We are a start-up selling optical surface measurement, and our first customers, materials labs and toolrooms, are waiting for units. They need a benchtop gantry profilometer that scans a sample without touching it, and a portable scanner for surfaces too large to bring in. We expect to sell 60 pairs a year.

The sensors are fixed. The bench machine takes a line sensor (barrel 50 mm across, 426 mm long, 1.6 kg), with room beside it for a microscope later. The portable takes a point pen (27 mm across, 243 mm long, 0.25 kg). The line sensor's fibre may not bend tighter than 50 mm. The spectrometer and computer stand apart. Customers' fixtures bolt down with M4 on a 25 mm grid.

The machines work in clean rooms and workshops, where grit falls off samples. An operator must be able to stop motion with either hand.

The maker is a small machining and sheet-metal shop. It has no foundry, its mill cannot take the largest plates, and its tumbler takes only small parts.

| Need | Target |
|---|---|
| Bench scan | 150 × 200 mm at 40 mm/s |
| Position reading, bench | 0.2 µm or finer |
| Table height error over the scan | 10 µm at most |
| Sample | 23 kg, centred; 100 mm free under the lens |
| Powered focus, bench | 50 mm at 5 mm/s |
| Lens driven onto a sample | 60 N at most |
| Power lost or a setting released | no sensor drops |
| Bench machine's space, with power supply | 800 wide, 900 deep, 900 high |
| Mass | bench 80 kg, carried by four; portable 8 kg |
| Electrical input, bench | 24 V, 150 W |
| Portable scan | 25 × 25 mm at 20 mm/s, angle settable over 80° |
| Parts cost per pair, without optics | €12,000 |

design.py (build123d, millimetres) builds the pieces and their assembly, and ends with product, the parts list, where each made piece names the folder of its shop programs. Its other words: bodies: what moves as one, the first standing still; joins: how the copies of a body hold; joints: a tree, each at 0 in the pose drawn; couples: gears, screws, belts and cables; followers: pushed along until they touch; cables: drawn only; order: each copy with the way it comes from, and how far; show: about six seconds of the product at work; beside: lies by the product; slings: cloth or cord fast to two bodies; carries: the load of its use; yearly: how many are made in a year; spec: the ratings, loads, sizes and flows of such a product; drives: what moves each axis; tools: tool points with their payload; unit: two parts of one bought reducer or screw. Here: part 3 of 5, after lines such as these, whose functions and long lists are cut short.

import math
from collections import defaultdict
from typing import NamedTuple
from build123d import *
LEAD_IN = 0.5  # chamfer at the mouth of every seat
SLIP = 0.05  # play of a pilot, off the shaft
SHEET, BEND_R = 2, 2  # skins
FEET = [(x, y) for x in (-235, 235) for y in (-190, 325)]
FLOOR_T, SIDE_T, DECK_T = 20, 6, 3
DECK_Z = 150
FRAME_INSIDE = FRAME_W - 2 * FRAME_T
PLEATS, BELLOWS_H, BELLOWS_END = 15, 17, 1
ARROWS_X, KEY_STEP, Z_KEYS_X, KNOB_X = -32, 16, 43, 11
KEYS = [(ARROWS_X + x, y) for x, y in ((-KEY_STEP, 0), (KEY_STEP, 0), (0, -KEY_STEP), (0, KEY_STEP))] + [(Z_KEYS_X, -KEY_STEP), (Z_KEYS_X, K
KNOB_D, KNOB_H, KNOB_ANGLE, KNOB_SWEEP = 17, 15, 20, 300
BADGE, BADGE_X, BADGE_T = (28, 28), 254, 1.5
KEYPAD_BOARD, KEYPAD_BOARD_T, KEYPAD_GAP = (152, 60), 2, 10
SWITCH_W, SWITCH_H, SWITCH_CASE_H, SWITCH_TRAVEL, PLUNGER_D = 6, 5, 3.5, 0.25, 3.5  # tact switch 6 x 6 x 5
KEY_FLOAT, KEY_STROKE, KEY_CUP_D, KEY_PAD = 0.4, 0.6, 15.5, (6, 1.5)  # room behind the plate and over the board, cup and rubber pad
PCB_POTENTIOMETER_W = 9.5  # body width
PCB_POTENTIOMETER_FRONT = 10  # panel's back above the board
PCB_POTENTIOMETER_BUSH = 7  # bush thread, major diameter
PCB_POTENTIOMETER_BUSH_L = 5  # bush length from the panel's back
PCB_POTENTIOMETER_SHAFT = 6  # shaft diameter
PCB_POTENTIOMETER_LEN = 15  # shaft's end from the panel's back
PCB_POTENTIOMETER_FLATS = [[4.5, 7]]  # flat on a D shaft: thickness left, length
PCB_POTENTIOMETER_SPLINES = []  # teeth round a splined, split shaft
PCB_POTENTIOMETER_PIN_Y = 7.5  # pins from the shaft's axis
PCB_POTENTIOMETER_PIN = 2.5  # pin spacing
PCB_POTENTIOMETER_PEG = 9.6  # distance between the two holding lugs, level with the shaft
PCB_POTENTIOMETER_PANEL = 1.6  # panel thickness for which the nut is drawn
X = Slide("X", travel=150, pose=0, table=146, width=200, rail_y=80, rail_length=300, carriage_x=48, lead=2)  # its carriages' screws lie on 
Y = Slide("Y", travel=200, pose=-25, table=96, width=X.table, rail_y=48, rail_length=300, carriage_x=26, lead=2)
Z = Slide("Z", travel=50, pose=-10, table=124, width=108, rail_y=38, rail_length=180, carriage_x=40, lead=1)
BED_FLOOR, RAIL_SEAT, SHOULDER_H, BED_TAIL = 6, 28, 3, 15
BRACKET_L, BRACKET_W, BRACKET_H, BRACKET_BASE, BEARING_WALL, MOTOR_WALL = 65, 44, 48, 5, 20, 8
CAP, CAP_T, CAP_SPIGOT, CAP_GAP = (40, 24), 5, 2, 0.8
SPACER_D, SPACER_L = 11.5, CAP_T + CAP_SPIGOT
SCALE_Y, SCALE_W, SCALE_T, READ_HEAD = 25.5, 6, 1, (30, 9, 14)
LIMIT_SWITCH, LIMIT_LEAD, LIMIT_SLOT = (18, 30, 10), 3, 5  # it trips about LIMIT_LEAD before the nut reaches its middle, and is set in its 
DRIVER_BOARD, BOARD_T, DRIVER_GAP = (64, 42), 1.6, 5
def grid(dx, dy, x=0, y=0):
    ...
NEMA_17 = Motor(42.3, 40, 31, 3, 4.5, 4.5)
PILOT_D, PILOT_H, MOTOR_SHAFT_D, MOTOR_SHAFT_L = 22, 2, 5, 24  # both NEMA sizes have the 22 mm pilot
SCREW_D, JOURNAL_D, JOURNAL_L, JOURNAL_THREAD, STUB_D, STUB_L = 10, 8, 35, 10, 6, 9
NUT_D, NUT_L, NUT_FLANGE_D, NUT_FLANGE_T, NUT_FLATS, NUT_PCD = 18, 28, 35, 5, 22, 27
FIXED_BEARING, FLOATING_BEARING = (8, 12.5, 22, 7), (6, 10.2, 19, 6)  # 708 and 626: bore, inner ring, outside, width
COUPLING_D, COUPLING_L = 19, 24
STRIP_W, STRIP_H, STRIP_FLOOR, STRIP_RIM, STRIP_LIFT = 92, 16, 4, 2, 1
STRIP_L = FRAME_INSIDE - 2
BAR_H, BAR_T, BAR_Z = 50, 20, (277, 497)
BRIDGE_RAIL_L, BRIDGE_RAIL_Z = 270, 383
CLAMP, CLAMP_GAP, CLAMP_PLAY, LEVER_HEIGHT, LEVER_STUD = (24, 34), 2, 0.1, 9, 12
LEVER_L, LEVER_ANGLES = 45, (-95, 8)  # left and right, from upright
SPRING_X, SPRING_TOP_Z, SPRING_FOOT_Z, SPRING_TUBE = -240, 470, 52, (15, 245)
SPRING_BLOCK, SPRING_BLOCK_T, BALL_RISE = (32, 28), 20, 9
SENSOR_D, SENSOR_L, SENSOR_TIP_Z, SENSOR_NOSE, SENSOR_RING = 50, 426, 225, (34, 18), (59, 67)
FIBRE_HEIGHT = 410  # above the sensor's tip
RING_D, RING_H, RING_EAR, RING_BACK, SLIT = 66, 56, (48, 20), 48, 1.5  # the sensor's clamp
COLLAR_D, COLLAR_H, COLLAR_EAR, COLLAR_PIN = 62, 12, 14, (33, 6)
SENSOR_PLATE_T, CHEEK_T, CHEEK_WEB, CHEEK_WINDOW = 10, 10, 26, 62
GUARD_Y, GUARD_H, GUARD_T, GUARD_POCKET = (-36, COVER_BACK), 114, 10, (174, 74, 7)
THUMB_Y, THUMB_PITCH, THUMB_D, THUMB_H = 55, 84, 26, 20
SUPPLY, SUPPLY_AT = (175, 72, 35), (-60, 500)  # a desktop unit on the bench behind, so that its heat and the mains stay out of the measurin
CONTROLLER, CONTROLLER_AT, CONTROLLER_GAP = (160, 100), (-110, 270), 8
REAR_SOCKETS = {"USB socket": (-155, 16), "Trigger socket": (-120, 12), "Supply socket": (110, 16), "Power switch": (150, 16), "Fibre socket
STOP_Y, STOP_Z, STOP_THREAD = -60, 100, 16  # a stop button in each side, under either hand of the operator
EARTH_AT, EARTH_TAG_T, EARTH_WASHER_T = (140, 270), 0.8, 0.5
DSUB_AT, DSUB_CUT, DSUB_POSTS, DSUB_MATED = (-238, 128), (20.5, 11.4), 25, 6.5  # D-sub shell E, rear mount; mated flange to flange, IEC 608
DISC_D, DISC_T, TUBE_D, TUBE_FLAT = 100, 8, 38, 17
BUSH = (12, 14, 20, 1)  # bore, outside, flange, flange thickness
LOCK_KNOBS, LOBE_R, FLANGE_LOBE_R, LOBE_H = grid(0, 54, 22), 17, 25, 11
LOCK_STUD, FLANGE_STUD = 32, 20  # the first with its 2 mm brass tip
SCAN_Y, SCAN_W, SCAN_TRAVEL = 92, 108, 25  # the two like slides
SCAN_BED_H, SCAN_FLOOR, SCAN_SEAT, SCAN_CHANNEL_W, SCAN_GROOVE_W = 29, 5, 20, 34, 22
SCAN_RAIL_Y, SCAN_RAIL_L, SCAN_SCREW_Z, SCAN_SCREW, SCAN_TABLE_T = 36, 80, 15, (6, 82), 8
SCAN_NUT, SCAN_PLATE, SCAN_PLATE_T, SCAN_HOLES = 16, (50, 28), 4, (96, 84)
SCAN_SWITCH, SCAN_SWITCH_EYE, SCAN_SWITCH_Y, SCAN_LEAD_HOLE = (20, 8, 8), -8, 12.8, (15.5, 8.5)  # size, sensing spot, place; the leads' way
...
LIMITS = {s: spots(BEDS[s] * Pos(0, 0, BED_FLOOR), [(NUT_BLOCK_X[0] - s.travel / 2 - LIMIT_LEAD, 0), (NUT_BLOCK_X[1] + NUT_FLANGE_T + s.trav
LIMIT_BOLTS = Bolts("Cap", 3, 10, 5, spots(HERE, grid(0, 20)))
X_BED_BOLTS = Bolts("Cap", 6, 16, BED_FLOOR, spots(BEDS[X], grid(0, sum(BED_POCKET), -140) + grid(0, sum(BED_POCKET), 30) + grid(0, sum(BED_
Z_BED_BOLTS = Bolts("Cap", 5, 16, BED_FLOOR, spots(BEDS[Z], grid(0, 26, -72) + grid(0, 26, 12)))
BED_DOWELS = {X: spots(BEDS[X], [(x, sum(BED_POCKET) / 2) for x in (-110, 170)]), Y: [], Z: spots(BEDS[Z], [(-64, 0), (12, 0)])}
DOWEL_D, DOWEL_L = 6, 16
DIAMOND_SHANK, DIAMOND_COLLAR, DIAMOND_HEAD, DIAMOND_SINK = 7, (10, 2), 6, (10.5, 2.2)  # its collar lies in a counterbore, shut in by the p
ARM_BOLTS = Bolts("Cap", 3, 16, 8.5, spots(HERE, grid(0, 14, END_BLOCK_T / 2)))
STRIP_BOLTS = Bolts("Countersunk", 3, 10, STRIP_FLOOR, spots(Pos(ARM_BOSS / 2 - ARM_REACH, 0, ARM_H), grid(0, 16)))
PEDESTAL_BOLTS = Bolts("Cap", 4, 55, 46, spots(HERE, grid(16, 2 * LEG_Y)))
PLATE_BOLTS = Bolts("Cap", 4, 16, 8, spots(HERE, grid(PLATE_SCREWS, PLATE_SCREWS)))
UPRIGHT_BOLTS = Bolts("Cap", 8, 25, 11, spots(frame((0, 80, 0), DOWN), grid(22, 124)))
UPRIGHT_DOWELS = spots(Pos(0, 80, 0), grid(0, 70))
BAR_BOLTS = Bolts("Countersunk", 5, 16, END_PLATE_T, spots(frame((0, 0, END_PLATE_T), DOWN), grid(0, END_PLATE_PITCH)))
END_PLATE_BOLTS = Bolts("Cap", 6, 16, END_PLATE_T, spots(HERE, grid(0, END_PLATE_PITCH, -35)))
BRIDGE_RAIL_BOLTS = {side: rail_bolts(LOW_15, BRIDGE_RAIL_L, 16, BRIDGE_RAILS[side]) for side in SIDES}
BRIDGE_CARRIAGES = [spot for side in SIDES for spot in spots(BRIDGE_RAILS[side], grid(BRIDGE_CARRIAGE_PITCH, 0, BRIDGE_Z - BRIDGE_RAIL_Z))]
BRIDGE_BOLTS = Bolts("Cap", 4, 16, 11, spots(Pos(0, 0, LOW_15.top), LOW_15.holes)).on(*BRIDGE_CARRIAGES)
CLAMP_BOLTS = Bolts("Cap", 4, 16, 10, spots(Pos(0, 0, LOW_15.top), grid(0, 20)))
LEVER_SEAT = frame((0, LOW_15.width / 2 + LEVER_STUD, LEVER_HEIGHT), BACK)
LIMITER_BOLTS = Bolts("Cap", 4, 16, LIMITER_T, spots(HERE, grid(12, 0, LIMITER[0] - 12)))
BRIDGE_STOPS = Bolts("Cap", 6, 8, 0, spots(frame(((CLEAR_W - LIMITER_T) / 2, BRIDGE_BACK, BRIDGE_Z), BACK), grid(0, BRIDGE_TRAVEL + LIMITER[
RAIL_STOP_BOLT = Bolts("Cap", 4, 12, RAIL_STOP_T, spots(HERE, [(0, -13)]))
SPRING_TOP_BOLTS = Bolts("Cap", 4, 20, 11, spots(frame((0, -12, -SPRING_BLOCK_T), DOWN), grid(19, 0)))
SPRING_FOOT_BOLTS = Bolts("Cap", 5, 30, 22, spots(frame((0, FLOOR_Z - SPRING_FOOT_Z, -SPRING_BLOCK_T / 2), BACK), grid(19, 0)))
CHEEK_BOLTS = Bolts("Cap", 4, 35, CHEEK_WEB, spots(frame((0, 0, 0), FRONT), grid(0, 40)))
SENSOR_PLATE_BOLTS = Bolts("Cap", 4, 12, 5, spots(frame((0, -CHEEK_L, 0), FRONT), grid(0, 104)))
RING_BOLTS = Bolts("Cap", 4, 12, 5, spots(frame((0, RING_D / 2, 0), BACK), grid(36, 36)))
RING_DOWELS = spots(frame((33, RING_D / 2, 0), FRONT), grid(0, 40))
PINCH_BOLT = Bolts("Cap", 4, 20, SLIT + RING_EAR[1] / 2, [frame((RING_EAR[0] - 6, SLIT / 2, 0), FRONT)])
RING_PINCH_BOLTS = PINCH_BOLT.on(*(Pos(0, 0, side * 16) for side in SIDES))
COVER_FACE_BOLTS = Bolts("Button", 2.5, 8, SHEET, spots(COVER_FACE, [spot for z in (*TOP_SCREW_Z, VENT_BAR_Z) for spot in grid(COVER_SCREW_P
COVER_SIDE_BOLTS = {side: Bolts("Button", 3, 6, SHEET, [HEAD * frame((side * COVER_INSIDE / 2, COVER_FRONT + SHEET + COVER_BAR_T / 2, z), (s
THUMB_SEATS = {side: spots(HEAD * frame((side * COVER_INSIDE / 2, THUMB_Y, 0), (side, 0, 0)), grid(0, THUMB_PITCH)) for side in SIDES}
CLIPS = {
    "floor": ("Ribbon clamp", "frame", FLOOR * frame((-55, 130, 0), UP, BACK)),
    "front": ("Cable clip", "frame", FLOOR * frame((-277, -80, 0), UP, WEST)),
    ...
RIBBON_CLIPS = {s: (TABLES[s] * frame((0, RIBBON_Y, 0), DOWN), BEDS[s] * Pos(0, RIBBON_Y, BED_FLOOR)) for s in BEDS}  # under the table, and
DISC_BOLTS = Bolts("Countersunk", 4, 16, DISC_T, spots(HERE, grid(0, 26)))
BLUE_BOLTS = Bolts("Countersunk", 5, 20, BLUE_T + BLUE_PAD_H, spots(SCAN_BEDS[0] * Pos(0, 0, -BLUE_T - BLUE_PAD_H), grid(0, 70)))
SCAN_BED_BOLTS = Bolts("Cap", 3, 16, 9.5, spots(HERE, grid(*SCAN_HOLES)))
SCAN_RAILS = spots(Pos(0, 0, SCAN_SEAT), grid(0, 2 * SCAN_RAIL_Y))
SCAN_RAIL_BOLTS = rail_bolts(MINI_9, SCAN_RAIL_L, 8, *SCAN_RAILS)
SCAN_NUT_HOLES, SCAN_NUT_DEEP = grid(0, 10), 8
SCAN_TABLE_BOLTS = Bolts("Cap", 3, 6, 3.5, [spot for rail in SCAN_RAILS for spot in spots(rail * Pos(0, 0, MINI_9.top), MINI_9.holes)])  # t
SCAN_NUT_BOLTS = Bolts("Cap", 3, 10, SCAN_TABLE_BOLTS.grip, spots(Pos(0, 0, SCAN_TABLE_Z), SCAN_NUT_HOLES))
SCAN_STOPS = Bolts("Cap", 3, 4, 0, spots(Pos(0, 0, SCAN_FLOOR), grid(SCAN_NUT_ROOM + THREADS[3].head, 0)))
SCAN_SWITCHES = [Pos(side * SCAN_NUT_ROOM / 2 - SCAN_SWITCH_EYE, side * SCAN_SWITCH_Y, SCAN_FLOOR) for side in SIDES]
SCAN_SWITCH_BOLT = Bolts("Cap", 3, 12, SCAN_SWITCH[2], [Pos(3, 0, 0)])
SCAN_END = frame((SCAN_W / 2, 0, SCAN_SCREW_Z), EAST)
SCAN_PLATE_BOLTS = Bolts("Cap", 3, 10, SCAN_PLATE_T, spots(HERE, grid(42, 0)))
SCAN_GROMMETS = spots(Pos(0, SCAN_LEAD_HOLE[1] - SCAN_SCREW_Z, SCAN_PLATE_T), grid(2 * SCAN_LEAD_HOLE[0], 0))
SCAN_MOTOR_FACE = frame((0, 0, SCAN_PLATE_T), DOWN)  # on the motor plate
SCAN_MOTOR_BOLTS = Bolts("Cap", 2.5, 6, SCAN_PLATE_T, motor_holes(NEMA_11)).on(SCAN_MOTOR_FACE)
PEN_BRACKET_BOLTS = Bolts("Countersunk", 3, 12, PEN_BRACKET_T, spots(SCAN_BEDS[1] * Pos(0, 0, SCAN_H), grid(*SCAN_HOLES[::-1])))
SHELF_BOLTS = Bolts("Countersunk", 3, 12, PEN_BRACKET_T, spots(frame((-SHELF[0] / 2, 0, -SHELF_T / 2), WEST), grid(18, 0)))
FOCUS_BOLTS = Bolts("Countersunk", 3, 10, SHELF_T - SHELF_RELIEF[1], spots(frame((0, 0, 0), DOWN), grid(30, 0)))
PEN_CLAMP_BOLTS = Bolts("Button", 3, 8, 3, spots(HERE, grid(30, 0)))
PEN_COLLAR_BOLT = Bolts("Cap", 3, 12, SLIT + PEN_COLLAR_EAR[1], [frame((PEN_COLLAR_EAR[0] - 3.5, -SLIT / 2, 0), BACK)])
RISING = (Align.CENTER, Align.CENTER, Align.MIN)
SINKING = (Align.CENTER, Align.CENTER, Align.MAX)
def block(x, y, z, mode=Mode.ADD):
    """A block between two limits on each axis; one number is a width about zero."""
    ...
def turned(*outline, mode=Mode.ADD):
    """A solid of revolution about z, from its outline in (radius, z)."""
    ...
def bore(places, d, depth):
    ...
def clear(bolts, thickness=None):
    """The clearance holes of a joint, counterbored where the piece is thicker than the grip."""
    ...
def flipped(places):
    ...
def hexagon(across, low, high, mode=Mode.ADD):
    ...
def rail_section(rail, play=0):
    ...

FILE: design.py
def make_carriage(rail):
    length, steel, width = rail.carriage
    with BuildPart() as carriage:
        block(steel, width, (rail.gap, rail.top))
        block(length, width - 1, (rail.gap, rail.top - 0.5))
        extrude(rail_section(rail, 0.1), length / 2, both=True, mode=Mode.SUBTRACT)
        bore(spots(Pos(0, 0, rail.top), rail.holes), rail.thread, rail.deep)
    return carriage.part


def thread_length(slide):
    return 2 * slide.half - CAP_T


def make_drive_screw(slide):
    """Ball or lead screw; the shoulder for the fixed bearings lies at z = 0, the drive end above."""
    r, j, s, end, groove = SCREW_D / 2, JOURNAL_D / 2, STUB_D / 2, -thread_length(slide), -thread_length(slide) - FLOATING_BEARING[3]
    with BuildPart() as screw:
        turned((0, end - STUB_L), (s, end - STUB_L), (s, groove - 0.8), (2.85, groove - 0.8), (2.85, groove), (s, groove), (s, end), (r, end), (r, 0), (j, 0), (j, JOURNAL_L), (s, JOURNAL_L), (s, JOURNAL_L + STUB_L), (0, JOURNAL_L + STUB_L))
    return screw.part


def make_drive_nut():
    with BuildPart() as nut:
        with BuildSketch():
            Circle(NUT_FLANGE_D / 2)
            Rectangle(NUT_FLANGE_D, NUT_FLATS, mode=Mode.INTERSECT)
        extrude(amount=NUT_FLANGE_T)
        Cylinder((NUT_D - 0.02) / 2, NUT_L - NUT_FLANGE_T, align=SINKING)
        Hole(SCREW_D / 2)
        clear(NUT_BOLTS.within(NUT_FACE))
    return nut.part


def make_inner_ring(bearing):
    inside, ring, _, width = bearing
    with BuildPart() as race:
        turned((inside / 2, 0), (ring / 2, 0), (ring / 2, width), (inside / 2, width))
    return race.part


def make_outer_ring(bearing):
    """With its balls and shields."""
    _, ring, outside, width = bearing
    r, lip = outside / 2, outside / 2 - 2.2
    with BuildPart() as race:
        turned((ring / 2 + 0.05, 0.3), (lip, 0.3), (lip, 0), (r - 0.3, 0), (r, 0.3), (r, width - 0.3), (r - 0.3, width), (lip, width), (lip, width - 0.3), (ring / 2 + 0.05, width - 0.3))
    return race.part

def make_coupling():
    """Two slit clamp hubs with their screws, and a stainless bellows between them."""
    r, hub = COUPLING_D / 2, 7
    folds = [(r - 1 - 1.5 * (k % 2), hub + k * (COUPLING_L - 2 * hub) / 8) for k in range(9)]
    with BuildPart() as coupling:
        turned((STUB_D / 2, 0), (r, 0), (r, hub), *folds, (r, COUPLING_L - hub), (r, COUPLING_L), (MOTOR_SHAFT_D / 2, COUPLING_L), (MOTOR_SHAFT_D / 2, COUPLING_L - hub), (5, COUPLING_L - hub), (5, hub), (STUB_D / 2, hub))
        for z in (0, COUPLING_L - hub + 1):
            block((0, r), 0.8, (z, z + hub - 1), Mode.SUBTRACT)
            bore([frame((6, r, z + 3), BACK)], 4.5, 6)
            with Locations(frame((6, 0, z + 3), BACK)):
                Cylinder(1.25, 7)
                with Locations((0, 0, 3.5)):
                    Cylinder(2, 2, align=RISING)
    return coupling.part


def make_motor_case(motor, shaft_d, rear_holes=False):
    with BuildPart() as case:
        for low, high, corner in ((-8, 0, motor.corner), (9 - motor.length, -8, motor.corner + 2), (-motor.length, 9 - motor.length, motor.corner)):
            with BuildSketch(Plane.XY.offset(low)) as outline:
                Rectangle(motor.side, motor.side)
                chamfer(outline.vertices(), corner)
            extrude(amount=high - low)
        Cylinder(PILOT_D / 2, PILOT_H, align=RISING)
        turned((0, -motor.length), (shaft_d / 2 + 0.05, -motor.length), (shaft_d / 2 + 0.05, 10 - motor.length), (0.27 * motor.side + 0.3, 10 - motor.length), (0.27 * motor.side + 0.3, -9), (shaft_d / 2 + 0.05, -9), (shaft_d / 2 + 0.05, PILOT_H), (0, PILOT_H), mode=Mode.SUBTRACT)
        bore(motor_holes(motor), motor.thread, motor.deep)
        if rear_holes:
            bore([frame((0, 0, -motor.length), DOWN)], 9, 2)  # the shaft's rear end lies flush in this opening
            bore([frame((0, 0, -motor.length), DOWN) * spot for spot in motor_holes(motor)], motor.thread, motor.deep)
    return case.part


def make_motor_rotor(motor, shaft_d, shaft_l):
    r, magnet = shaft_d / 2, 0.27 * motor.side
    with BuildPart() as rotor:
        turned((0, -motor.length), (r, -motor.length), (r, 10.1 - motor.length), (magnet, 10.1 - motor.length), (magnet, -9.1), (r, -9.1), (r, shaft_l), (0, shaft_l))
    return rotor.part


def make_shaft_magnet():
    with BuildPart() as magnet:
        Cylinder(3, 2, align=RISING)
    return magnet.part


def make_scale(slide):
    with BuildPart() as tape:
        Box(slide.travel + READ_HEAD[0], SCALE_W, SCALE_T, align=RISING)
    return tape.part


def make_read_head():
    with BuildPart() as head:
        Box(*READ_HEAD, align=SINKING)
        chamfer(head.edges().filter_by(Axis.Y).group_by(Axis.Z)[0], 2)
        bore(READ_HEAD_BOLTS.at, 3, 5)
    return head.part


def make_limit_switch():
    with BuildPart() as switch:
        Box(*LIMIT_SWITCH, align=RISING)
        fillet(switch.edges().filter_by(Axis.Z), 2)
        for width, low in ((THREADS[3].clear, 0), (THREADS[3].sink, LIMIT_BOLTS.grip)):
            with BuildSketch(Plane.XY.offset(low)):
                with Locations(*LIMIT_BOLTS.at):
                    SlotCenterToCenter(LIMIT_SLOT, width)
            extrude(amount=LIMIT_SWITCH[2], mode=Mode.SUBTRACT)
    return switch.part


def make_scan_switch():
    with BuildPart() as switch:
        Box(*SCAN_SWITCH, align=RISING)
        fillet(switch.edges().filter_by(Axis.Z), 1)
        clear(SCAN_SWITCH_BOLT)
    return switch.part


def make_bellows():
    """Pleats between two end plates, which stick to the frame's side and the strip cover's wall."""
    length = (FRAME_INSIDE - STRIP_W) / 2
    step = (length - 2 * BELLOWS_END) / (2 * PLEATS)
    crest = [(BELLOWS_END + k * step, BELLOWS_H if k % 2 else 2.5) for k in range(2 * PLEATS + 1)]
    with BuildPart() as bellows:
        with BuildSketch(Plane.XZ):
            Polygon(*[(x, z - 2.5) for x, z in crest], *reversed(crest), align=None)
            with Locations((0, 0), (length - BELLOWS_END, 0)):
                Rectangle(BELLOWS_END, BELLOWS_H, align=Align.MIN)
        extrude(amount=STRIP_L / 2, both=True)
    return bellows.part


def make_clamp_lever():
    with BuildPart() as lever:
        turned((0, -LEVER_STUD), (2.5, -LEVER_STUD), (2.5, 0), (5, 0), (5, 4), (6.5, 4), (6, 18), (4.5, 20), (0, 20))
        with BuildSketch(Plane.YZ.offset(2)):
            with Locations((0, 15)):
                RectangleRounded(9, 8, 2.5)
        with BuildSketch(Plane.YZ.offset(LEVER_L)):
            with Locations((0, 27.5)):
                RectangleRounded(8, 5, 2)
        loft()
    return lever.part


def make_ball_stud():
    with BuildPart() as stud:
        hexagon(8, 0, 3)
        turned((0, -10), (3, -10), (3, 0), (2.1, 0), (2.1, BALL_RISE), (0, BALL_RISE))
        with Locations((0, 0, BALL_RISE)):
            Sphere(4)
    return stud.part


def ball_socket():
    """The eye at either end of the gas spring; the ball's middle is the origin, its stud comes from the front."""
    with BuildPart() as socket:
        with Locations(frame((0, -2.4, 0), BACK)):
            Cylinder(6.5, 8, align=RISING)
        block(8, (-2.4, 4), (-16, 0))
        Sphere(4.05, mode=Mode.SUBTRACT)
    return socket.part


def make_gas_spring_tube():
    r, end = SPRING_TUBE[0] / 2, -16 - SPRING_TUBE[1]
    with BuildPart() as tube:
        turned((0, -16), (r - 2, -16), (r, -18), (r, end + 13), (r - 0.7, end + 12), (r, end + 11), (r, end + 1), (r - 1, end), (3.05, end), (3.05, -22), (0, -22))
        add(ball_socket())
    return tube.part


def make_gas_spring_rod():
    with BuildPart() as rod:
        turned((0, -16), (0, -255), (3, -255), (3, -16))
        add(ball_socket())
    return rod.part


def make_flanged_bush():
    inside, outside, flange, t = BUSH
    with BuildPart() as bush:
        turned((inside / 2, -DISC_T), (outside / 2, -DISC_T), (outside / 2, 0), (flange / 2, 0), (flange / 2, t), (inside / 2, t))
    return bush.part


def make_scan_nut():
    with BuildPart() as nut:
        block(SCAN_NUT, SCAN_NUT, (SCAN_FLOOR + 1 - SCAN_SCREW_Z, SCAN_TABLE_Z - SCAN_SCREW_Z))
        bore([frame((SCAN_NUT / 2, 0, 0), EAST)], SCAN_SCREW[0], SCAN_NUT)
        bore(spots(Pos(0, 0, SCAN_TABLE_Z - SCAN_SCREW_Z), SCAN_NUT_HOLES), 3, SCAN_NUT_DEEP)
    return nut.part


def focus_tongue(play=0):
    neck, width, top = FOCUS_TONGUE
    flank = [(neck / 2 + play, FOCUS_BASE_H), (width / 2 + play, FOCUS_BASE_H + 4), (width / 2 + play, top + play)]
    with BuildSketch(Plane.YZ) as section:
        Polygon(*flank, *[(-y, z) for y, z in reversed(flank)], align=None)
    return section.sketch


def ticks(face, count, pitch):
    """Engraves a row of ticks on a face."""
    with Locations(face):
        with GridLocations(pitch, 0, count, 1):
            Box(0.3, 3, 0.4, mode=Mode.SUBTRACT)


def make_focus_base():
    """With the rack on its tongue; the teeth are undrawn"""
    with BuildPart() as base:
        Box(SHELF[0], FOCUS_W, FOCUS_BASE_H, align=RISING)
        extrude(focus_tongue(), SHELF[0] / 2, both=True)
        block(SHELF[0], RACK_W, (FOCUS_TONGUE[2], FOCUS_KNOB_Z - PINION_D / 2 - SLIP))
        with Locations((0, FOCUS_PIN_Y, FOCUS_TONGUE[2])):
            Cylinder(1.5, 2, align=RISING)  # the stop pin
        bore(FOCUS_BOLTS.at, 3, 6)
        ticks(frame((0, -FOCUS_W / 2, FOCUS_BASE_H - 1.5), FRONT), 25, 2)
    return base.part


def make_focus_carriage():
    pinion = frame((0, -FOCUS_W / 2, FOCUS_KNOB_Z), FRONT)
    with BuildPart() as carriage:
        block(FOCUS_L, FOCUS_W, (FOCUS_BASE_H + SLIP, FOCUS_H))
        extrude(focus_tongue(SLIP), FOCUS_L / 2, both=True, mode=Mode.SUBTRACT)
        block(FOCUS_L, RACK_W + 1, (FOCUS_TONGUE[2], FOCUS_KNOB_Z), Mode.SUBTRACT)
        with BuildSketch(Plane.XY.offset(FOCUS_TONGUE[2])):
            with Locations((0, FOCUS_PIN_Y)):
                SlotCenterToCenter(FOCUS_TRAVEL, 3.2)
        extrude(amount=2.3, mode=Mode.SUBTRACT)
        bore([pinion], 4 + 2 * SLIP, FOCUS_W / 2)
        bore([pinion * Pos(0, 0, (RACK_W - FOCUS_W) / 2 + SLIP)], PINION_D + 0.4, RACK_W + 2 * SLIP)
        bore([frame((0, FOCUS_W / 2, FOCUS_LOCK_Z), BACK)], 3, FOCUS_W / 2)
        bore(spots(Pos(0, 0, FOCUS_H), grid(30, 0)), 3, 6)
    return carriage.part


def make_vernier():
    with BuildPart() as plate:
        Box(*VERNIER, align=RISING)
        ticks(Pos(0, 1.5 - VERNIER[1] / 2, VERNIER[2]), 11, 1.8)
    return plate.part


# ---------------------------------------------------------------- bought: knobs, sensors and electrics

def make_thumb_knob(stud):
    with BuildPart() as knob:
        turned((0, -stud), (2, -stud), (2, 0), (7, 0), (7, THUMB_H - 7), (THUMB_D / 2, THUMB_H - 6), (THUMB_D / 2, THUMB_H - 2), (THUMB_D / 2 - 2.5, THUMB_H), (0, THUMB_H))
        with PolarLocations(THUMB_D / 2 + 0.6, 18):
            Cylinder(1.2, THUMB_H, align=RISING, mode=Mode.SUBTRACT)
    return knob.part


def make_lobed_knob(stud, hub, r):
    core, lobe = round(0.65 * r), round(0.4 * r)
    with BuildPart() as knob:
        with BuildSketch(Plane.XY.offset(hub)) as outline:
            Circle(core)
            with PolarLocations(r - lobe, 3):
                Circle(lobe)
            fillet(outline.vertices().filter_by(lambda corner: abs(math.hypot(corner.X, corner.Y) - core) < 1e-3 and abs(corner.Y) > 1e-3), lobe + 2)
        extrude(amount=LOBE_H)
        fillet(knob.edges().group_by(Axis.Z)[-1], 2.5)
        turned((0, -stud), (3, -stud), (3, 0), (lobe, 0), (lobe, hub), (0, hub))
    return knob.part


def make_pen_knob():
    d, height = PEN_KNOB
    with BuildPart() as knob:
        turned((0, -30), (2.5, -30), (2.5, 0), (6, 0), (6, 4), (d / 2 - 1, 4), (d / 2, 5), (d / 2, height + 3), (d / 2 - 1, height + 4), (0, height + 4))
        with PolarLocations(d / 2 + 2.5, 8):
            Cylinder(4.5, height + 4, align=RISING, mode=Mode.SUBTRACT)
    return knob.part


def make_focus_knob():
    """The pinion, at the origin, with its shaft and knob."""
    r, half = PINION_D / 2, RACK_W / 2
    with BuildPart() as knob:
        turned((0, -half), (r, -half), (r, half), (2, half), (2, 35), (6.5, 35), (7.2, 35.7), (7.2, 45.3), (6.5, 46), (0, 46))
    return knob.part


def make_focus_lock():
    """On the far side; its tip lies at the origin"""
    with BuildPart() as screw:
        turned((0, 0), (1.5, 0), (1.5, 12), (4.5, 12), (5, 12.5), (5, 17.5), (4.5, 18), (0, 18))
    return screw.part


def make_speed_knob():
    floor = PCB_POTENTIOMETER_LEN - SHEET - LEAD_IN
    with BuildPart() as knob:
        turned((0, floor), (3, floor), (3, 3), (6.2, 3), (6.2, 0), (KNOB_D / 2, 0), (KNOB_D / 2 - 0.5, KNOB_H - 1), (KNOB_D / 2 - 1.5, KNOB_H), (0, KNOB_H))
        block(1, (0, KNOB_D), (KNOB_H - 0.4, KNOB_H), Mode.SUBTRACT)  # the pointer's line
        block(6, (1.5, 3), (floor - 7, floor))  # the flat of its D bore
    return knob.part


def make_pcb_potentiometer_body():
    with BuildPart() as body:
        with Locations((0, -0.3, PCB_POTENTIOMETER_FRONT / 2)):
            Box(PCB_POTENTIOMETER_W, 10.6, PCB_POTENTIOMETER_FRONT)
        fillet(body.edges().filter_by(Axis.Z), 0.8)
        with Locations((0, -PCB_POTENTIOMETER_PIN_Y / 2 - 1.8, PCB_POTENTIOMETER_FRONT - 5)):
            Box(PCB_POTENTIOMETER_W - 1, PCB_POTENTIOMETER_PIN_Y - 3, 1.6)  # the track's board, with the pins riveted on
        with Locations(*[(k * PCB_POTENTIOMETER_PIN, -PCB_POTENTIOMETER_PIN_Y, (PCB_POTENTIOMETER_FRONT - 8.5) / 2) for k in (-1, 0, 1)]):
            Box(0.9, 0.5, PCB_POTENTIOMETER_FRONT - 1.5)
        with Locations(*[(s * PCB_POTENTIOMETER_PEG / 2, 0, (PCB_POTENTIOMETER_FRONT - 3.5) / 2) for s in (-1, 1)]):
            Box(0.8, 1.8, PCB_POTENTIOMETER_FRONT + 3.5)  # holding lugs of the front plate
        with Locations((0, 0, PCB_POTENTIOMETER_FRONT + PCB_POTENTIOMETER_BUSH_L / 2)):
            Cylinder(PCB_POTENTIOMETER_BUSH / 2, PCB_POTENTIOMETER_BUSH_L)
        chamfer(body.edges().sort_by(Axis.Z)[-1], 0.3)
        with Locations((0, 0, PCB_POTENTIOMETER_FRONT - 2)):
            Cylinder(PCB_POTENTIOMETER_SHAFT / 2 + 0.06, 20, align=(Align.CENTER, Align.CENTER, Align.MIN), mode=Mode.SUBTRACT)
    return body.part


def make_pcb_potentiometer_shaft():
    with BuildPart() as shaft:
        with Locations((0, 0, PCB_POTENTIOMETER_FRONT + PCB_POTENTIOMETER_LEN / 2 - 0.9)):
            Cylinder(PCB_POTENTIOMETER_SHAFT / 2, PCB_POTENTIOMETER_LEN + 1.8)
        chamfer(shaft.edges().sort_by(Axis.Z)[-1], 0.5)
        for thick, length in PCB_POTENTIOMETER_FLATS:
            with Locations((0, thick - PCB_POTENTIOMETER_SHAFT / 2 + 5, PCB_POTENTIOMETER_FRONT + PCB_POTENTIOMETER_LEN - length / 2)):
                Box(10, 10, length, mode=Mode.SUBTRACT)
        for teeth in PCB_POTENTIOMETER_SPLINES:
            with Locations((0, 0, PCB_POTENTIOMETER_FRONT + PCB_POTENTIOMETER_LEN - 3.5)):
                Box(1, 10, 7, mode=Mode.SUBTRACT)  # the split lets the knob spring on
                with PolarLocations(PCB_POTENTIOMETER_SHAFT / 2, teeth, start_angle=180 / teeth):
                    Box(0.5, 0.4, 7, mode=Mode.SUBTRACT)
    return shaft.part


def make_pcb_potentiometer_nut():
    with BuildPart() as nut:
        with BuildSketch(Plane.XY.offset(PCB_POTENTIOMETER_FRONT + PCB_POTENTIOMETER_PANEL)):
            RegularPolygon(PCB_POTENTIOMETER_BUSH / 2 + 1.5, 6, major_radius=False)
        extrude(amount=2)
        with Locations((0, 0, PCB_POTENTIOMETER_FRONT + PCB_POTENTIOMETER_PANEL)):
            Cylinder(PCB_POTENTIOMETER_BUSH / 2 + 0.03, 10, mode=Mode.SUBTRACT)
    return nut.part


def make_tact_switch():
    with BuildPart() as switch:
        Box(SWITCH_W, SWITCH_W, SWITCH_CASE_H, align=RISING)
        with Locations(*grid(SWITCH_W + 1.5, 4.5)):
            Box(1.5, 0.7, 0.3, align=RISING)
        bore([Pos(0, 0, SWITCH_CASE_H)], PLUNGER_D + 0.2, 1.3)
    return switch.part


def make_switch_plunger():
    with BuildPart() as plunger:
        with Locations((0, 0, SWITCH_H)):
            Cylinder(PLUNGER_D / 2, SWITCH_H - SWITCH_CASE_H + 0.8, align=SINKING)
    return plunger.part


def make_key_pad():
    with BuildPart() as pad:
        Cylinder(KEY_PAD[0] / 2, KEY_PAD[1], align=SINKING)
    return pad.part


def make_sensor_objective():
    r, (tip, taper) = SENSOR_D / 2, SENSOR_NOSE
    with BuildPart() as objective:
        turned((0, 3), (tip / 2 - 4, 3), (tip / 2 - 3, 0), (tip / 2, 0), (r, taper), (r, SENSOR_RING[0]), (0, SENSOR_RING[0]))
    return objective.part


def make_lens(d):
    with BuildPart() as lens:
        Cylinder(d / 2, 1.5, align=SINKING)
    return lens.part


def make_sensor_ring():
    with BuildPart() as ring:
        turned((SENSOR_D / 2 - 3, SENSOR_RING[0]), (SENSOR_D / 2, SENSOR_RING[0]), (SENSOR_D / 2, SENSOR_RING[1]), (SENSOR_D / 2 - 3, SENSOR_RING[1]))
    return ring.part


def make_sensor_body():
    r = SENSOR_D / 2
    with BuildPart() as body:
        turned((0, SENSOR_RING[0]), (r - 3, SENSOR_RING[0]), (r - 3, SENSOR_RING[1]), (r, SENSOR_RING[1]), (r, SENSOR_L - 1), (r - 1, SENSOR_L), (0, SENSOR_L))
        with Locations(frame((0, 0, FIBRE_HEIGHT), BACK)):
            Cylinder(5, r + 8, align=RISING)  # the fibre's boot
    return body.part


def make_pen():
    """Its tip lies at z = 0; the rings are the seams between objective, barrel and fibre end."""
    r, tail = PEN_D / 2, 10.5
    seams = [point for z in (-10, -160) for point in ((r, z + 0.3), (r - 0.3, z), (r, z - 0.3))]
    with BuildPart() as pen:
        turned((0, -2.5), (7.5, -2.5), (8.5, 0), (r - 2, 0), (r, -2), *seams, (r, -200), (tail, -206), (tail, 1 - PEN_L), (tail - 1, -PEN_L), (3, -PEN_L), (3, 8 - PEN_L), (0, 8 - PEN_L))
    return pen.part


def make_power_supply():
    """Its mains inlet, IEC 60320 C14, lies in the end at -x."""
    with BuildPart() as supply:
        Box(*SUPPLY, align=RISING)
        fillet(supply.edges(), 4)
        block((-SUPPLY[0] / 2, 16 - SUPPLY[0] / 2), 24, (9, 26), Mode.SUBTRACT)
    return supply.part


def make_power_switch():
    with BuildPart() as switch:
        turned((0, -20), (8, -20), (8, 0), (10, 0), (10, 2), (0, 2))
        block(8, 12, (2, 5))  # the rocker
    return switch.part


def make_stop_button():
    with BuildPart() as button:
        turned((0, -34), (7.9, -34), (7.9, -12), (8, -12), (8, 0), (10, 0), (10, 5), (6, 5), (6, 13), (15, 15), (15, 23), (11, 27), (0, 27))
    return button.part


def make_panel_socket(d):
    with BuildPart() as socket:
        turned((0, -16), (d / 2, -16), (d / 2, 0), (d / 2 + 3, 0), (d / 2 + 3, 2), (d / 2, 2), (d / 2, 10), (d / 2 - 1.5, 10), (d / 2 - 1.5, 2), (0, 2))
    return socket.part


def make_dsub_shell():
    with BuildPart() as shell:
        with BuildSketch():
            RectangleRounded(31, 12.5, 1)
        extrude(amount=-4)
        with BuildSketch():
            RectangleRounded(17, 8.5, 2.5)
            RectangleRounded(15.6, 7.1, 1.8, mode=Mode.SUBTRACT)
        extrude(amount=6)
        bore(spots(HERE, grid(DSUB_POSTS, 0)), 3, 4)
    return shell.part


def make_dsub_insert():
    with BuildPart() as insert:
        with BuildSketch():
            RectangleRounded(15.64, 7.14, 1.82)  # tight in its shell
            with Locations(*[(2.77 * (k - 2), 1.42) for k in range(5)], *[(2.77 * (k - 1.5), -1.42) for k in range(4)]):
                Circle(0.6, mode=Mode.SUBTRACT)
        extrude(amount=6.2)
    return insert.part


def make_earth_tag():
    with BuildPart() as tag:
        with BuildSketch():
            SlotCenterPoint((4, 0), (8, 0), 8)
        extrude(amount=EARTH_TAG_T)
        block((8, 16), 4, (0, 4))
        Hole(4.3 / 2)
    return tag.part


def make_toothed_washer():
    """Drawn flat; its teeth bite through anodising and paint."""
    with BuildPart() as washer:
        with BuildSketch():
            Circle(8 / 2)
            Circle(4.3 / 2, mode=Mode.SUBTRACT)
            with PolarLocations(8 / 2, 8):
                Rectangle(1.6, 1, mode=Mode.SUBTRACT)
        extrude(amount=EARTH_WASHER_T)
    return washer.part


def make_lead_plug():
    with BuildPart() as plug:
        turned((0, 0), (4, 0), (6, 14), (10, 16), (10, 34), (PLUG_R, 34), (PLUG_R, 48), (8, 48), (8, 40), (0, 40))
    return plug.part


# ---------------------------------------------------------------- where each copy goes, on which body, and in which order

PLACES, BODIES, JOINS, SCREWS = defaultdict(list), defaultdict(list), [], {}


def place(piece, body, *locations):
    """Gives a piece further copies on a body, and returns their names."""
    first = len(PLACES[piece]) + 1
    PLACES[piece] += locations
    names = [f"{piece}-{first + k}" for k in range(len(locations))]
    BODIES[body] += names
    return names


def point(location, offset=(0, 0, 0)):
    return [round(v, 3) for v in (location * Pos(*offset)).position]


def way(location, direction=UP):
    return [round(v, 6) + 0 for v in (location * Pos(*direction)).position - location.position]


def put(names, direction=UP, travel=60, seen_from=HERE):
    return {"put": names, "from": way(seen_from, direction), "travel": travel}


def fit(piece, body, *locations, direction=UP, travel=40, joined=None):
    """One step for copies that come in along a direction of their own; joined is (copy, kind of join)."""
    names = place(piece, body, *locations)
    JOINS.extend([name, *joined] for name in names if joined)
    return put(names, direction, travel, locations[0])


def screw_in(bolts, body, sunk=0):
    piece = f"{bolts.head} screw M{bolts.d}x{bolts.length}"
    SCREWS[piece] = bolts[:3]
    return fit(piece, body, *(spot * Pos(0, 0, bolts.grip) for spot in bolts.at), travel=bolts.length + sunk + 5)


def built_aside(name, steps, direction=UP, travel=100, seen_from=HERE):
    return [{"group": name, "steps": steps}, put([f"@{name}"], direction, travel, seen_from)]


def last(piece):
    return f"{piece}-{len(PLACES[piece])}"


def dowels(body, holder, locations):
    return fit("Dowel 6x16", body, *(spot * Pos(0, 0, -DOWEL_L + BED_FLOOR) for spot in locations), joined=(holder, "press"))


def pin_pair(body, holder, locations):
    """The dowel places a piece and the diamond pin only clocks it: its lands stand square to the line between the two."""
    first, second = locations
    line = (second.inverse() * first).position
    clocked = second * Pos(0, 0, -DIAMOND_SINK[1]) * Rot(0, 0, math.degrees(math.atan2(line.Y, line.X)))
    return [dowels(body, holder, [first]), fit("Diamond pin", body, clocked, joined=(holder, "press"))]


def clinch_nuts(holder, bolts):
    return fit("Clinch nut M3", "frame", *(spot * frame((0, 0, -SHEET), DOWN) for spot in bolts.at), travel=5, joined=(holder, "press"))


def clip(name):
    kind, body, where = CLIPS[name]
    return [fit(kind, body, where * frame((P_CLIP_NYLON_HX, 0, 0), UP, WEST) if kind in CLIPPED else where, travel=15), screw_in(CLIP_BOLT.on(where), body)]


def bearing(kind, fixed, turning, where):
    rings = place(f"{kind} outer ring", fixed, where) + place(f"{kind} inner ring", turning, where)
    return put(rings, DOWN, 30, where)


def drive_steps(slide, fixed):
    """The screw with its bearings, coupling, motor and driver, built on the bench."""
    bracket, end, rotor = BRACKETS[slide], END_BLOCKS[slide], f"{slide.name} rotor"
    kind = "Lead screw" if slide is Z else "Ball screw"
    width = FIXED_BEARING[3]

    def along(x):
        return bracket * Pos(x, 0, 0) * ALONG

    steps = [fit("Motor bracket", fixed, bracket)]
    steps += [bearing("Fixed bearing", fixed, rotor, along(CAP_SPIGOT + k * width)) for k in (1, 0)]
    steps += [fit("Bearing cap", fixed, bracket * frame((0, 0, 0), WEST)), screw_in(CAP_BOLTS.on(bracket), fixed)]
    steps += built_aside(f"{slide.name} screw", [
        put(place(kind, rotor, along(-CAP_T)) + place(f"{kind} nut", slide.name, NUT_BLOCKS[slide] * NUT_FACE)),
        fit("Nut block", slide.name, NUT_BLOCKS[slide], direction=WEST, travel=2 * slide.half),
        screw_in(NUT_BOLTS.on(NUT_BLOCKS[slide]), slide.name),
        fit("Bearing spacer", rotor, along(-CAP_T), travel=50),
    ], WEST, 60, bracket)
    locknut_x = CAP_SPIGOT + 2 * width + SPACER_L
    steps += [
        fit("Bearing spacer", rotor, along(locknut_x - SPACER_L), travel=60),
        fit("Locknut M8x1", rotor, along(locknut_x), travel=50),
        fit("Coupling", rotor, along(JOURNAL_L - CAP_T + 1), joined=(last(kind), "clamp")),
        put(place("Stepper motor", fixed, bracket * MOTOR_FACE) + place("Stepper rotor", rotor, bracket * MOTOR_FACE), EAST, 30, bracket),
        screw_in(MOTOR_BOLTS.on(bracket), fixed, sunk=BRACKET_L - MOTOR_WALL),
        fit("Shaft magnet", rotor, along(BRACKET_L + NEMA_17.length), joined=(last("Stepper rotor"), "glue")),
        fit("Standoff M3x5", fixed, *(spot * Pos(0, 0, -DRIVER_GAP) for spot in DRIVER_BOLTS.on(bracket).at)),
        fit("Driver board", fixed, DRIVERS[slide]),
        screw_in(DRIVER_BOLTS.on(bracket), fixed),
        bearing("Floating bearing", fixed, rotor, end * frame((FLOATING_BEARING[3], 0, 0), WEST)),
        fit("Circlip", rotor, end * Pos(FLOATING_BEARING[3], 0, 0) * ALONG, travel=15, joined=(last(kind), "snap")),
        *(built_aside("nut stop", [
            fit("End block", fixed, end),
            fit("Nut stop", fixed, end * frame((0, 0, 0), WEST), joined=(last("End block"), "glue")),
        ], EAST, 80, end) if slide is Z else [fit("End block", fixed, end, direction=EAST)]),
        fit("Buffer", fixed, bracket * BUFFER_SEAT, travel=15),
        fit("Buffer", fixed, end * BUFFER_SEAT, travel=15),
    ]
    JOINS.append([last("Coupling"), last("Stepper rotor"), "clamp"])
    return steps


def rider(slide):
    """The body of a slide's table; Z's rests loose on that of its nut."""
    return "head" if slide is Z else slide.name


def slide_steps(slide, fixed, bed, table):
    """All of a motor slide above its bed."""
    where, rail, moving = BEDS[slide], "Short rail" if slide is Z else "Long rail", rider(slide)
    nut_bolts, (upper_clip, lower_clip) = NUT_BLOCK_BOLTS.on(NUT_BLOCKS[slide]), RIBBON_CLIPS[slide]
    steps = [fit(rail, fixed, *RAILS[slide]), screw_in(RAIL_BOLTS[slide], fixed)]
    for first in (2, 0):
        steps.append(fit("Carriage", moving, *CARRIAGES[slide][first:first + 2], direction=WEST, travel=slide.rail_length))
    steps += [
        fit(f"{slide.name} scale", fixed, where * Pos(0, SCALE_Y, RAIL_SEAT), direction=WEST, travel=2 * slide.half, joined=(bed, "glue")),
        fit("Limit switch", fixed, *LIMITS[slide]),
        screw_in(LIMIT_BOLTS.on(*LIMITS[slide]), fixed),
        fit("Ribbon clip", fixed, lower_clip, joined=(bed, "glue")),
        *built_aside(f"{slide.name} drive", drive_steps(slide, fixed), seen_from=where),
        screw_in(BRACKET_BOLTS.on(BRACKETS[slide]), fixed, sunk=BRACKET_H),
        screw_in(END_BLOCK_BOLTS.on(END_BLOCKS[slide]), fixed),
        screw_in(TOE_BOLTS.on(END_BLOCKS[slide]), fixed, sunk=BRACKET_H),
        *built_aside(f"{slide.name} table", [
            fit(table, moving, BEDS[Y] if slide is X else TABLES[slide]),
            *([dowels(moving, last(table), SADDLE_PINS)] if slide is X else []),
            fit("Read head", moving, READ_HEADS[slide], direction=DOWN),
            screw_in(READ_HEAD_BOLTS.on(READ_HEADS[slide]), moving),
            fit("Ribbon clip", moving, upper_clip, joined=(last(table), "glue")),
        ], seen_from=where),
        screw_in(CARRIAGE_BOLTS[slide], moving, sunk=RAIL_SEAT if slide is X else 0),
        fit("Shoulder screw", slide.name, *nut_bolts.at) if slide is Z else screw_in(nut_bolts, slide.name),
    ]
    return steps


def stage_steps():
    return [
        *pin_pair("frame", "Floor plate-1", BED_DOWELS[X]),
        fit("X bed", "frame", BEDS[X]),
        screw_in(X_BED_BOLTS, "frame", sunk=RAIL_SEAT),
        *slide_steps(X, "frame", "X bed-1", "Saddle"),
        *slide_steps(Y, "X", "Saddle-1", "Y table"),
        *clip("saddle"),
        *[step for arm in ARMS for step in (fit("Cover arm", "X", arm), screw_in(ARM_BOLTS.on(arm), "X"))],
    ]


def floor_steps():
    return [
        fit("Levelling foot", "frame", *spots(HERE, FEET), direction=DOWN),
        fit("Standoff M3x8", "frame", *CONTROLLER_POSTS),
        fit("Controller board", "frame", FLOOR * Pos(*CONTROLLER_AT, CONTROLLER_GAP)),
        screw_in(CONTROLLER_BOLTS, "frame"),
        fit("Toothed washer", "frame", EARTH_BOLT.at[0], travel=15),
        fit("Earth tag", "frame", EARTH_BOLT.at[0] * Pos(0, 0, EARTH_WASHER_T) * Rot(0, 0, 180), travel=15),
        screw_in(EARTH_BOLT, "frame"),
        *clip("floor"),
        *clip("front"),
        *clip("side"),
    ]


def portal_steps():
    """The only screws from below go in first, while the bare floor plate stands on its edge."""
    steps = [fit("Floor plate", "frame", FLOOR)]
    for side, piece in zip(SIDES, ("Left upright", "Right upright")):
        post = [fit(piece, "frame", UPRIGHTS[side]), fit("Handle", "frame", REAR_HANDLES[side], direction=EAST), screw_in(REAR_HANDLE_BOLTS.on(REAR_HANDLES[side]), "frame")]
        steps += [
            *pin_pair("frame", "Floor plate-1", [UPRIGHTS[side] * dowel for dowel in UPRIGHT_DOWELS]),
            *built_aside(f"upright {side}", post),
            screw_in(UPRIGHT_BOLTS.on(UPRIGHTS[side]), "frame"),
        ]
    for bar, z in zip(BARS, BAR_Z):
        ends = [END_PLATES[z, side] for side in SIDES]
        flanges = [step for end in ends for step in (fit("End plate", "frame", end, direction=DOWN), screw_in(BAR_BOLTS.on(end), "frame"))]
        steps += built_aside(f"cross bar at {z}", [fit("Cross bar", "frame", bar), *flanges], BACK, 160)
        steps += [screw_in(END_PLATE_BOLTS.on(end), "frame") for end in ends]
    return steps + clip("fibre")


KEY_SPOTS = {f"key {k}": spot for k, spot in enumerate(spots(KEYPAD * Pos(0, 0, KEYPAD_BACK), KEYS), 1)}


def key_steps(name, spot):
    seat = spot * Pos(0, 0, -KEYPAD_GAP)
    switch = place("Tact switch", "frame", seat) + place("Switch plunger", name, seat)
    JOINS.append([switch[0], "Keypad board-1", "solder"])
    key = [fit("Key", name, spot), fit("Key pad", name, seat * Pos(0, 0, SWITCH_H + KEY_PAD[1]), direction=DOWN, travel=15, joined=(last("Key"), "glue"))]
    JOINS.append([last("Key pad"), switch[1], "rests"])
    return [put(switch, UP, 20, seat), *built_aside(name, key, UP, 20, spot)]


def keypad_steps():
    board = KEYPAD * Pos(0, 0, KEYPAD_BACK - KEYPAD_GAP)
    knob = board * Pos(KNOB_X, 0, 0) * Rot(0, 0, KNOB_ANGLE)
    steps = [
        fit("Front panel", "frame", FLOOR),
        clinch_nuts("Front panel-1", DECK_FRONT_BOLTS),
        fit("Clinch stud M3x10", "frame", *flipped(KEYPAD_POSTS), direction=DOWN, travel=15, joined=("Front panel-1", "press")),
        fit("Keypad plate", "frame", KEYPAD * Pos(0, 0, KEYPAD_BACK), direction=DOWN, travel=9),
        fit("Standoff M3x10", "frame", *(spot * Pos(0, 0, -KEYPAD_GAP) for spot in KEYPAD_BOLTS.at), travel=10),
        {"group": "keypad board", "steps": [
            fit("Keypad board", "frame", board * Pos(0, 0, -KEYPAD_BOARD_T)),
            *[step for name, spot in KEY_SPOTS.items() for step in key_steps(name, spot)],
            put(place("Potentiometer", "frame", board * Pos(KNOB_X, 0, 0)) + place("Potentiometer shaft", "speed knob", knob), UP, 30, board),
        ]},
        put(["@keypad board"], DOWN, 18, KEYPAD),
    ]
    JOINS.append(["Potentiometer-1", "Keypad board-1", "solder"])
    return steps + [
        screw_in(KEYPAD_BOLTS, "frame"),
        fit("Potentiometer nut", "frame", board * Pos(KNOB_X, 0, SHEET - PCB_POTENTIOMETER_PANEL)),
        fit("Speed knob", "speed knob", knob * Pos(0, 0, KEYPAD_GAP + SHEET + LEAD_IN), joined=("Potentiometer shaft-1", "press")),
        fit("Badge", "frame", KEYPAD * Pos(BADGE_X, 0, 0), joined=("Front panel-1", "glue")),
    ]

def deck_steps():
    socket = DECK * Pos(*DSUB_AT)
    JOINS.append(["Accessory socket insert-1", "Accessory socket-1", "press"])  # the socket's maker clinches it between two shell halves
    return [
        fit("Deck", "frame", DECK),
        fit("Frame side", "frame", *FRAME_SIDES),
        fit("Frame end", "frame", *FRAME_ENDS),
        screw_in(FRAME_BOLTS.on(*FRAME_SIDES, *FRAME_ENDS), "frame"),
        *built_aside("ledge", [fit("Deck ledge", "frame", DECK), clinch_nuts("Deck ledge-1", DECK_REAR_BOLTS), clinch_nuts("Deck ledge-1", LID_BOLTS)], DOWN, 20),
        screw_in(DECK_REAR_BOLTS, "frame"),
        put(place("Accessory socket", "frame", socket) + place("Accessory socket insert", "frame", socket), DOWN, 20),
        fit("Jack post", "frame", *spots(socket * Pos(0, 0, DECK_T), grid(DSUB_POSTS, 0))),
    ]


def skin_steps():
    steps = []
    JOINS.extend([f"Bellows-{k}", wall, "glue"] for k in (1, 2) for wall in (f"Frame side-{k}", "Strip cover-1"))
    for side, plate, handle in zip(SIDES, SIDE_PLATES, HANDLES):
        side_plate = [fit("Side plate", "frame", plate), fit("Handle", "frame", handle, direction=EAST), screw_in(HANDLE_BOLTS.on(handle), "frame"),
                      fit("Stop button", "frame", STOP_BUTTONS[side]), fit(f"Panel nut M{STOP_THREAD}", "frame", STOP_BUTTONS[side] * frame((0, 0, -SIDE_T), DOWN))]
        steps += [*built_aside(f"side {side}", side_plate, (side, 0, 0)), screw_in(SIDE_BOLTS[side], "frame")]
    return steps + [
        *built_aside("front", keypad_steps(), FRONT),
        screw_in(FRONT_FOOT_BOLTS, "frame"),
        {"group": "deck", "steps": deck_steps()},
        {"put": ["@deck"], "path": [[0, 0, 12], [0, -500, 0]]},
        *[screw_in(bolts, "frame") for bolts in (*DECK_SIDE_BOLTS.values(), DECK_FRONT_BOLTS)],
        fit("Strip cover", "X", STRIP),
        screw_in(STRIP_BOLTS.on(*ARMS), "X"),
        fit("Bellows", "X", *(frame((side * STRIP_W / 2, 0, DECK_Z), UP, (side, 0, 0)) for side in SIDES)),
        fit("Pedestal", "Y", PEDESTAL),
        screw_in(PEDESTAL_BOLTS.on(PEDESTAL), "Y"),
        fit("Sample plate", "Y", PLATE),
        screw_in(PLATE_BOLTS.on(PLATE), "Y"),
    ]


def gas_spring_steps():
    """The bridge is clamped at its top stop, where the spring goes in fully out and without force; it stays so until the head is on."""
    top, foot = (point(where, (0, 0, BALL_RISE)) for where in (SPRING_TOP, SPRING_FOOT))
    unit = (place("Gas spring tube", "bridge", Pos(*top)) + place("Gas spring rod", "frame", Pos(*foot) * Rot(0, 180, 0))
            + place("Ball stud", "bridge", SPRING_TOP) + place("Ball stud", "frame", SPRING_FOOT))
    strut = [put(unit), fit("Spring bracket", "bridge", SPRING_TOP, direction=DOWN), fit("Spring anchor", "frame", SPRING_FOOT, direction=DOWN)]
    screws = screw_in(SPRING_FOOT_BOLTS.on(SPRING_FOOT), "frame")["put"]
    return [*built_aside("gas spring", strut, travel=500), {"put": screws, "path": [[0, 0, 150], [0, -500, 0]]}, screw_in(SPRING_TOP_BOLTS.on(SPRING_TOP), "bridge")]


def bridge_steps():
    steps = []
    for side, name, angle in zip(SIDES, ("left", "right"), LEVER_ANGLES):
        carriages = [spot for spot in BRIDGE_CARRIAGES if spot.position.X * side > 0]
        lever = frame(point(CLAMPS[side] * LEVER_SEAT), (side, 0, 0), UP) * Rot(0, 0, angle)
        steps += [
            fit("Bridge rail", "frame", BRIDGE_RAILS[side]),
            screw_in(BRIDGE_RAIL_BOLTS[side], "frame"),
            fit("Bridge carriage", "bridge", carriages[0], direction=EAST, travel=BRIDGE_RAIL_L),
            fit("Bridge carriage", "bridge", carriages[1], direction=EAST, travel=BRIDGE_RAIL_L),
            fit("Rail clamp", "bridge", CLAMPS[side]),
            fit("Clamp lever", f"{name} lever", lever),
        ]
    plate = [fit("Bridge plate", "bridge", BRIDGE_PLATE), screw_in(BRIDGE_STOPS, "bridge"), *clip("bridge")]
    return steps + [
        fit("Rail stop", "frame", RAIL_STOP_AT),
        screw_in(RAIL_STOP_BOLT.on(RAIL_STOP_AT), "frame"),
        fit("Travel limiter", "frame", LIMITER_AT),
        screw_in(LIMITER_BOLTS.on(LIMITER_AT), "frame"),
        *clip("upright"),
        *built_aside("bridge", plate, FRONT, 300),
        *[screw_in(bolts, "bridge") for bolts in (BRIDGE_BOLTS, CLAMP_BOLTS.on(*CLAMPS.values()))],
    ]


def head_steps():
    tip = Pos(0, 0, SENSOR_TIP_Z)
    JOINS.extend([holder, "Sensor body-1", "clamp"] for holder in ("Sensor clamp-1", "Stop collar-1"))
    return [
        *pin_pair("bridge", "Bridge plate-1", BED_DOWELS[Z]),
        fit("Z bed", "bridge", BEDS[Z]),
        screw_in(Z_BED_BOLTS, "bridge", sunk=RAIL_SEAT),
        *slide_steps(Z, "bridge", "Z bed-1", "Z table"),
        fit("Cheek", "head", *CHEEKS, direction=FRONT),
        screw_in(CHEEK_BOLTS.on(*CHEEKS), "head", sunk=CHEEK_L - CHEEK_WEB),
        *built_aside("sensor holder", [
            fit("Sensor plate", "head", SENSOR_PLATE),
            *pin_pair("head", "Sensor plate-1", [RING * dowel for dowel in RING_DOWELS]),
            fit("Sensor clamp", "head", RING, direction=FRONT),
            screw_in(RING_BOLTS.on(RING), "head"),
            dowels("head", "Sensor clamp-1", [RING * Pos(*COLLAR_PIN, RING_H / 2)]),
        ], FRONT),
        screw_in(SENSOR_PLATE_BOLTS.on(*CHEEKS), "head"),
        *built_aside("sensor", [
            put([name for piece in ("Sensor body", "Sensor ring", "Sensor objective") for name in place(piece, "head", tip)] + place("Sensor lens", "head", tip * Pos(0, 0, 3))),
            fit("Stop collar", "head", COLLAR, direction=DOWN, travel=250),
            screw_in(PINCH_BOLT.on(COLLAR), "head"),
        ], UP, 300),
        screw_in(RING_PINCH_BOLTS.on(RING), "head"),
        *built_aside("head cover", [
            fit("Left cover", "head", HEAD),
            fit("Top bar", "head", TOP_BAR),
            fit("Vent bar", "head", VENT_BAR),
            screw_in(COVER_SIDE_BOLTS[-1], "head"),
            fit("Right cover", "head", HEAD, direction=EAST, travel=80),
            screw_in(COVER_SIDE_BOLTS[1], "head"),
            fit("Cover face", "head", COVER_FACE),
            screw_in(COVER_FACE_BOLTS, "head"),
        ], FRONT, 200),
        fit("Clamp guard", "head", GUARD),
        fit("Long thumb knob", "head", *(spot * Pos(0, 0, SHEET + GUARD_T) for spot in THUMB_SEATS[-1])),
        fit("Thumb knob", "head", *(spot * Pos(0, 0, SHEET) for spot in THUMB_SEATS[1])),
    ]


def rear_steps():
    panel = [fit("Rear panel", "frame", FLOOR), clinch_nuts("Rear panel-1", EAVES_BOLTS)]
    for piece, (x, d) in REAR_SOCKETS.items():
        panel += [fit(piece, "frame", REAR_WALL * Pos(x, 0, 0)), fit(f"Panel nut M{d}", "frame", REAR_WALL * frame((x, 0, -SHEET), DOWN))]
    return [
        *built_aside("rear panel", panel, BACK, 100),
        screw_in(REAR_FOOT_BOLTS, "frame"),
        {"put": place("Rear cover", "frame", FLOOR), "path": [[0, 0, 30], [0, 200, 0]]},
        screw_in(LID_BOLTS, "frame"),
        screw_in(EAVES_BOLTS, "frame"),
        fit("Supply plug", "frame", SUPPLY_PLUG, direction=DOWN),
        fit("Power supply", "frame", Pos(*SUPPLY_AT)),
    ]


def scan_steps(bed, fixed, moving):
    """One of the portable's two slides."""
    plate = bed * SCAN_END
    motor = plate * SCAN_MOTOR_FACE
    return [
        fit("Scan bed", fixed, bed),
        screw_in(SCAN_BED_BOLTS.on(bed), fixed),
        fit("Scan rail", fixed, *(bed * rail for rail in SCAN_RAILS)),
        screw_in(SCAN_RAIL_BOLTS.on(bed), fixed),
        fit("Scan carriage", moving, *(bed * rail for rail in SCAN_RAILS), direction=WEST, travel=SCAN_W),
        screw_in(SCAN_STOPS.on(bed), fixed, sunk=SCAN_BED_H),
        fit("Scan switch", fixed, *(bed * switch for switch in SCAN_SWITCHES)),
        screw_in(SCAN_SWITCH_BOLT.on(*SCAN_SWITCHES).on(bed), fixed, sunk=SCAN_BED_H),
        *built_aside(f"{moving} drive", [
            fit("Scan motor plate", fixed, plate),
            fit("Grommet", fixed, *(plate * spot for spot in SCAN_GROMMETS), travel=10),
            put(place("Scan motor", fixed, motor) + place("Scan screw", f"{moving} rotor", motor), DOWN, 100, motor),
            screw_in(SCAN_MOTOR_BOLTS.on(plate), fixed),
            fit("Scan nut", moving, bed * Pos(0, 0, SCAN_SCREW_Z), direction=WEST),
        ], seen_from=bed),
        screw_in(SCAN_PLATE_BOLTS.on(plate), fixed),
        fit("Scan table", moving, bed * Pos(0, 0, SCAN_TABLE_Z)),
        screw_in(SCAN_TABLE_BOLTS.on(bed), moving),
        screw_in(SCAN_NUT_BOLTS.on(bed), moving),
    ]


FOCUS_KNOB = FOCUS * frame((0, 0, FOCUS_KNOB_Z), FRONT)
FOCUS_LOCK = FOCUS * frame((0, FOCUS_TONGUE[1] / 2, FOCUS_LOCK_Z), BACK)
VERNIER_AT = FOCUS * frame((0, -FOCUS_W / 2, FOCUS_BASE_H + SLIP + VERNIER[1] / 2), FRONT)

LOCKS = dict(zip(("lower lock", "upper lock"), spots(TUBE * Pos(0, 0, DISC_T + LOCK_STUD), LOCK_KNOBS)))
PEN = PEN_CLAMP * frame((PEN_TIP, 0, PEN_RISE), EAST)
REAR_COLLAR, FRONT_COLLAR = (PEN_CLAMP * frame((side * (FOCUS_L + PEN_COLLAR_H) / 2, 0, PEN_RISE), EAST) for side in SIDES)


def scan_head_steps():
    holder = [
        fit("Focus shelf", "scan X", FOCUS),
        put(place("Focus slide", "scan X", FOCUS) + place("Focus carriage", "focus", FOCUS)
            + place("Focus vernier", "focus", VERNIER_AT) + place("Focus knob", "focus knob", FOCUS_KNOB), UP, 30),
        screw_in(FOCUS_BOLTS.on(FOCUS), "scan X"),
        fit("Pen bracket", "scan X", PEN_BRACKET, direction=DOWN),
        screw_in(SHELF_BOLTS.on(FOCUS), "scan X"),
    ]
    return [
        fit("Swivel tube", "swivel", TUBE),
        fit("Swivel disc", "swivel", TUBE),
        screw_in(DISC_BOLTS.on(TUBE), "swivel"),
        fit("Blue cover", "swivel", SCAN_BEDS[0]),
        screw_in(BLUE_BOLTS, "swivel"),
        *scan_steps(SCAN_BEDS[0], "swivel", "scan Y"),
        *scan_steps(SCAN_BEDS[1], "scan Y", "scan X"),
        *built_aside("pen holder", holder, DOWN, 100, PEN_BRACKET),
        screw_in(PEN_BRACKET_BOLTS, "scan X"),
        fit("Focus lock", "focus lock", FOCUS_LOCK),
        fit("Pen clamp", "focus", PEN_CLAMP),
        screw_in(PEN_CLAMP_BOLTS.on(PEN_CLAMP), "focus", sunk=PEN_CLAMP_H),
        *built_aside("pen", [
            put(place("Pen", "focus", PEN) + place("Pen lens", "focus", PEN * Pos(0, 0, -1))),
            fit("Pen collar", "focus", FRONT_COLLAR, travel=60, joined=("Pen-1", "clamp")),
            screw_in(PEN_COLLAR_BOLT.on(FRONT_COLLAR), "focus"),
        ], UP, 200, PEN),
        fit("Pen collar", "focus", REAR_COLLAR, direction=DOWN, travel=160, joined=("Pen-1", "clamp")),
        screw_in(PEN_COLLAR_BOLT.on(REAR_COLLAR), "focus"),
        fit("Pen knob", "focus", PEN_CLAMP * Pos(0, PEN_KNOB_Y, PEN_CLAMP_H)),
    ]
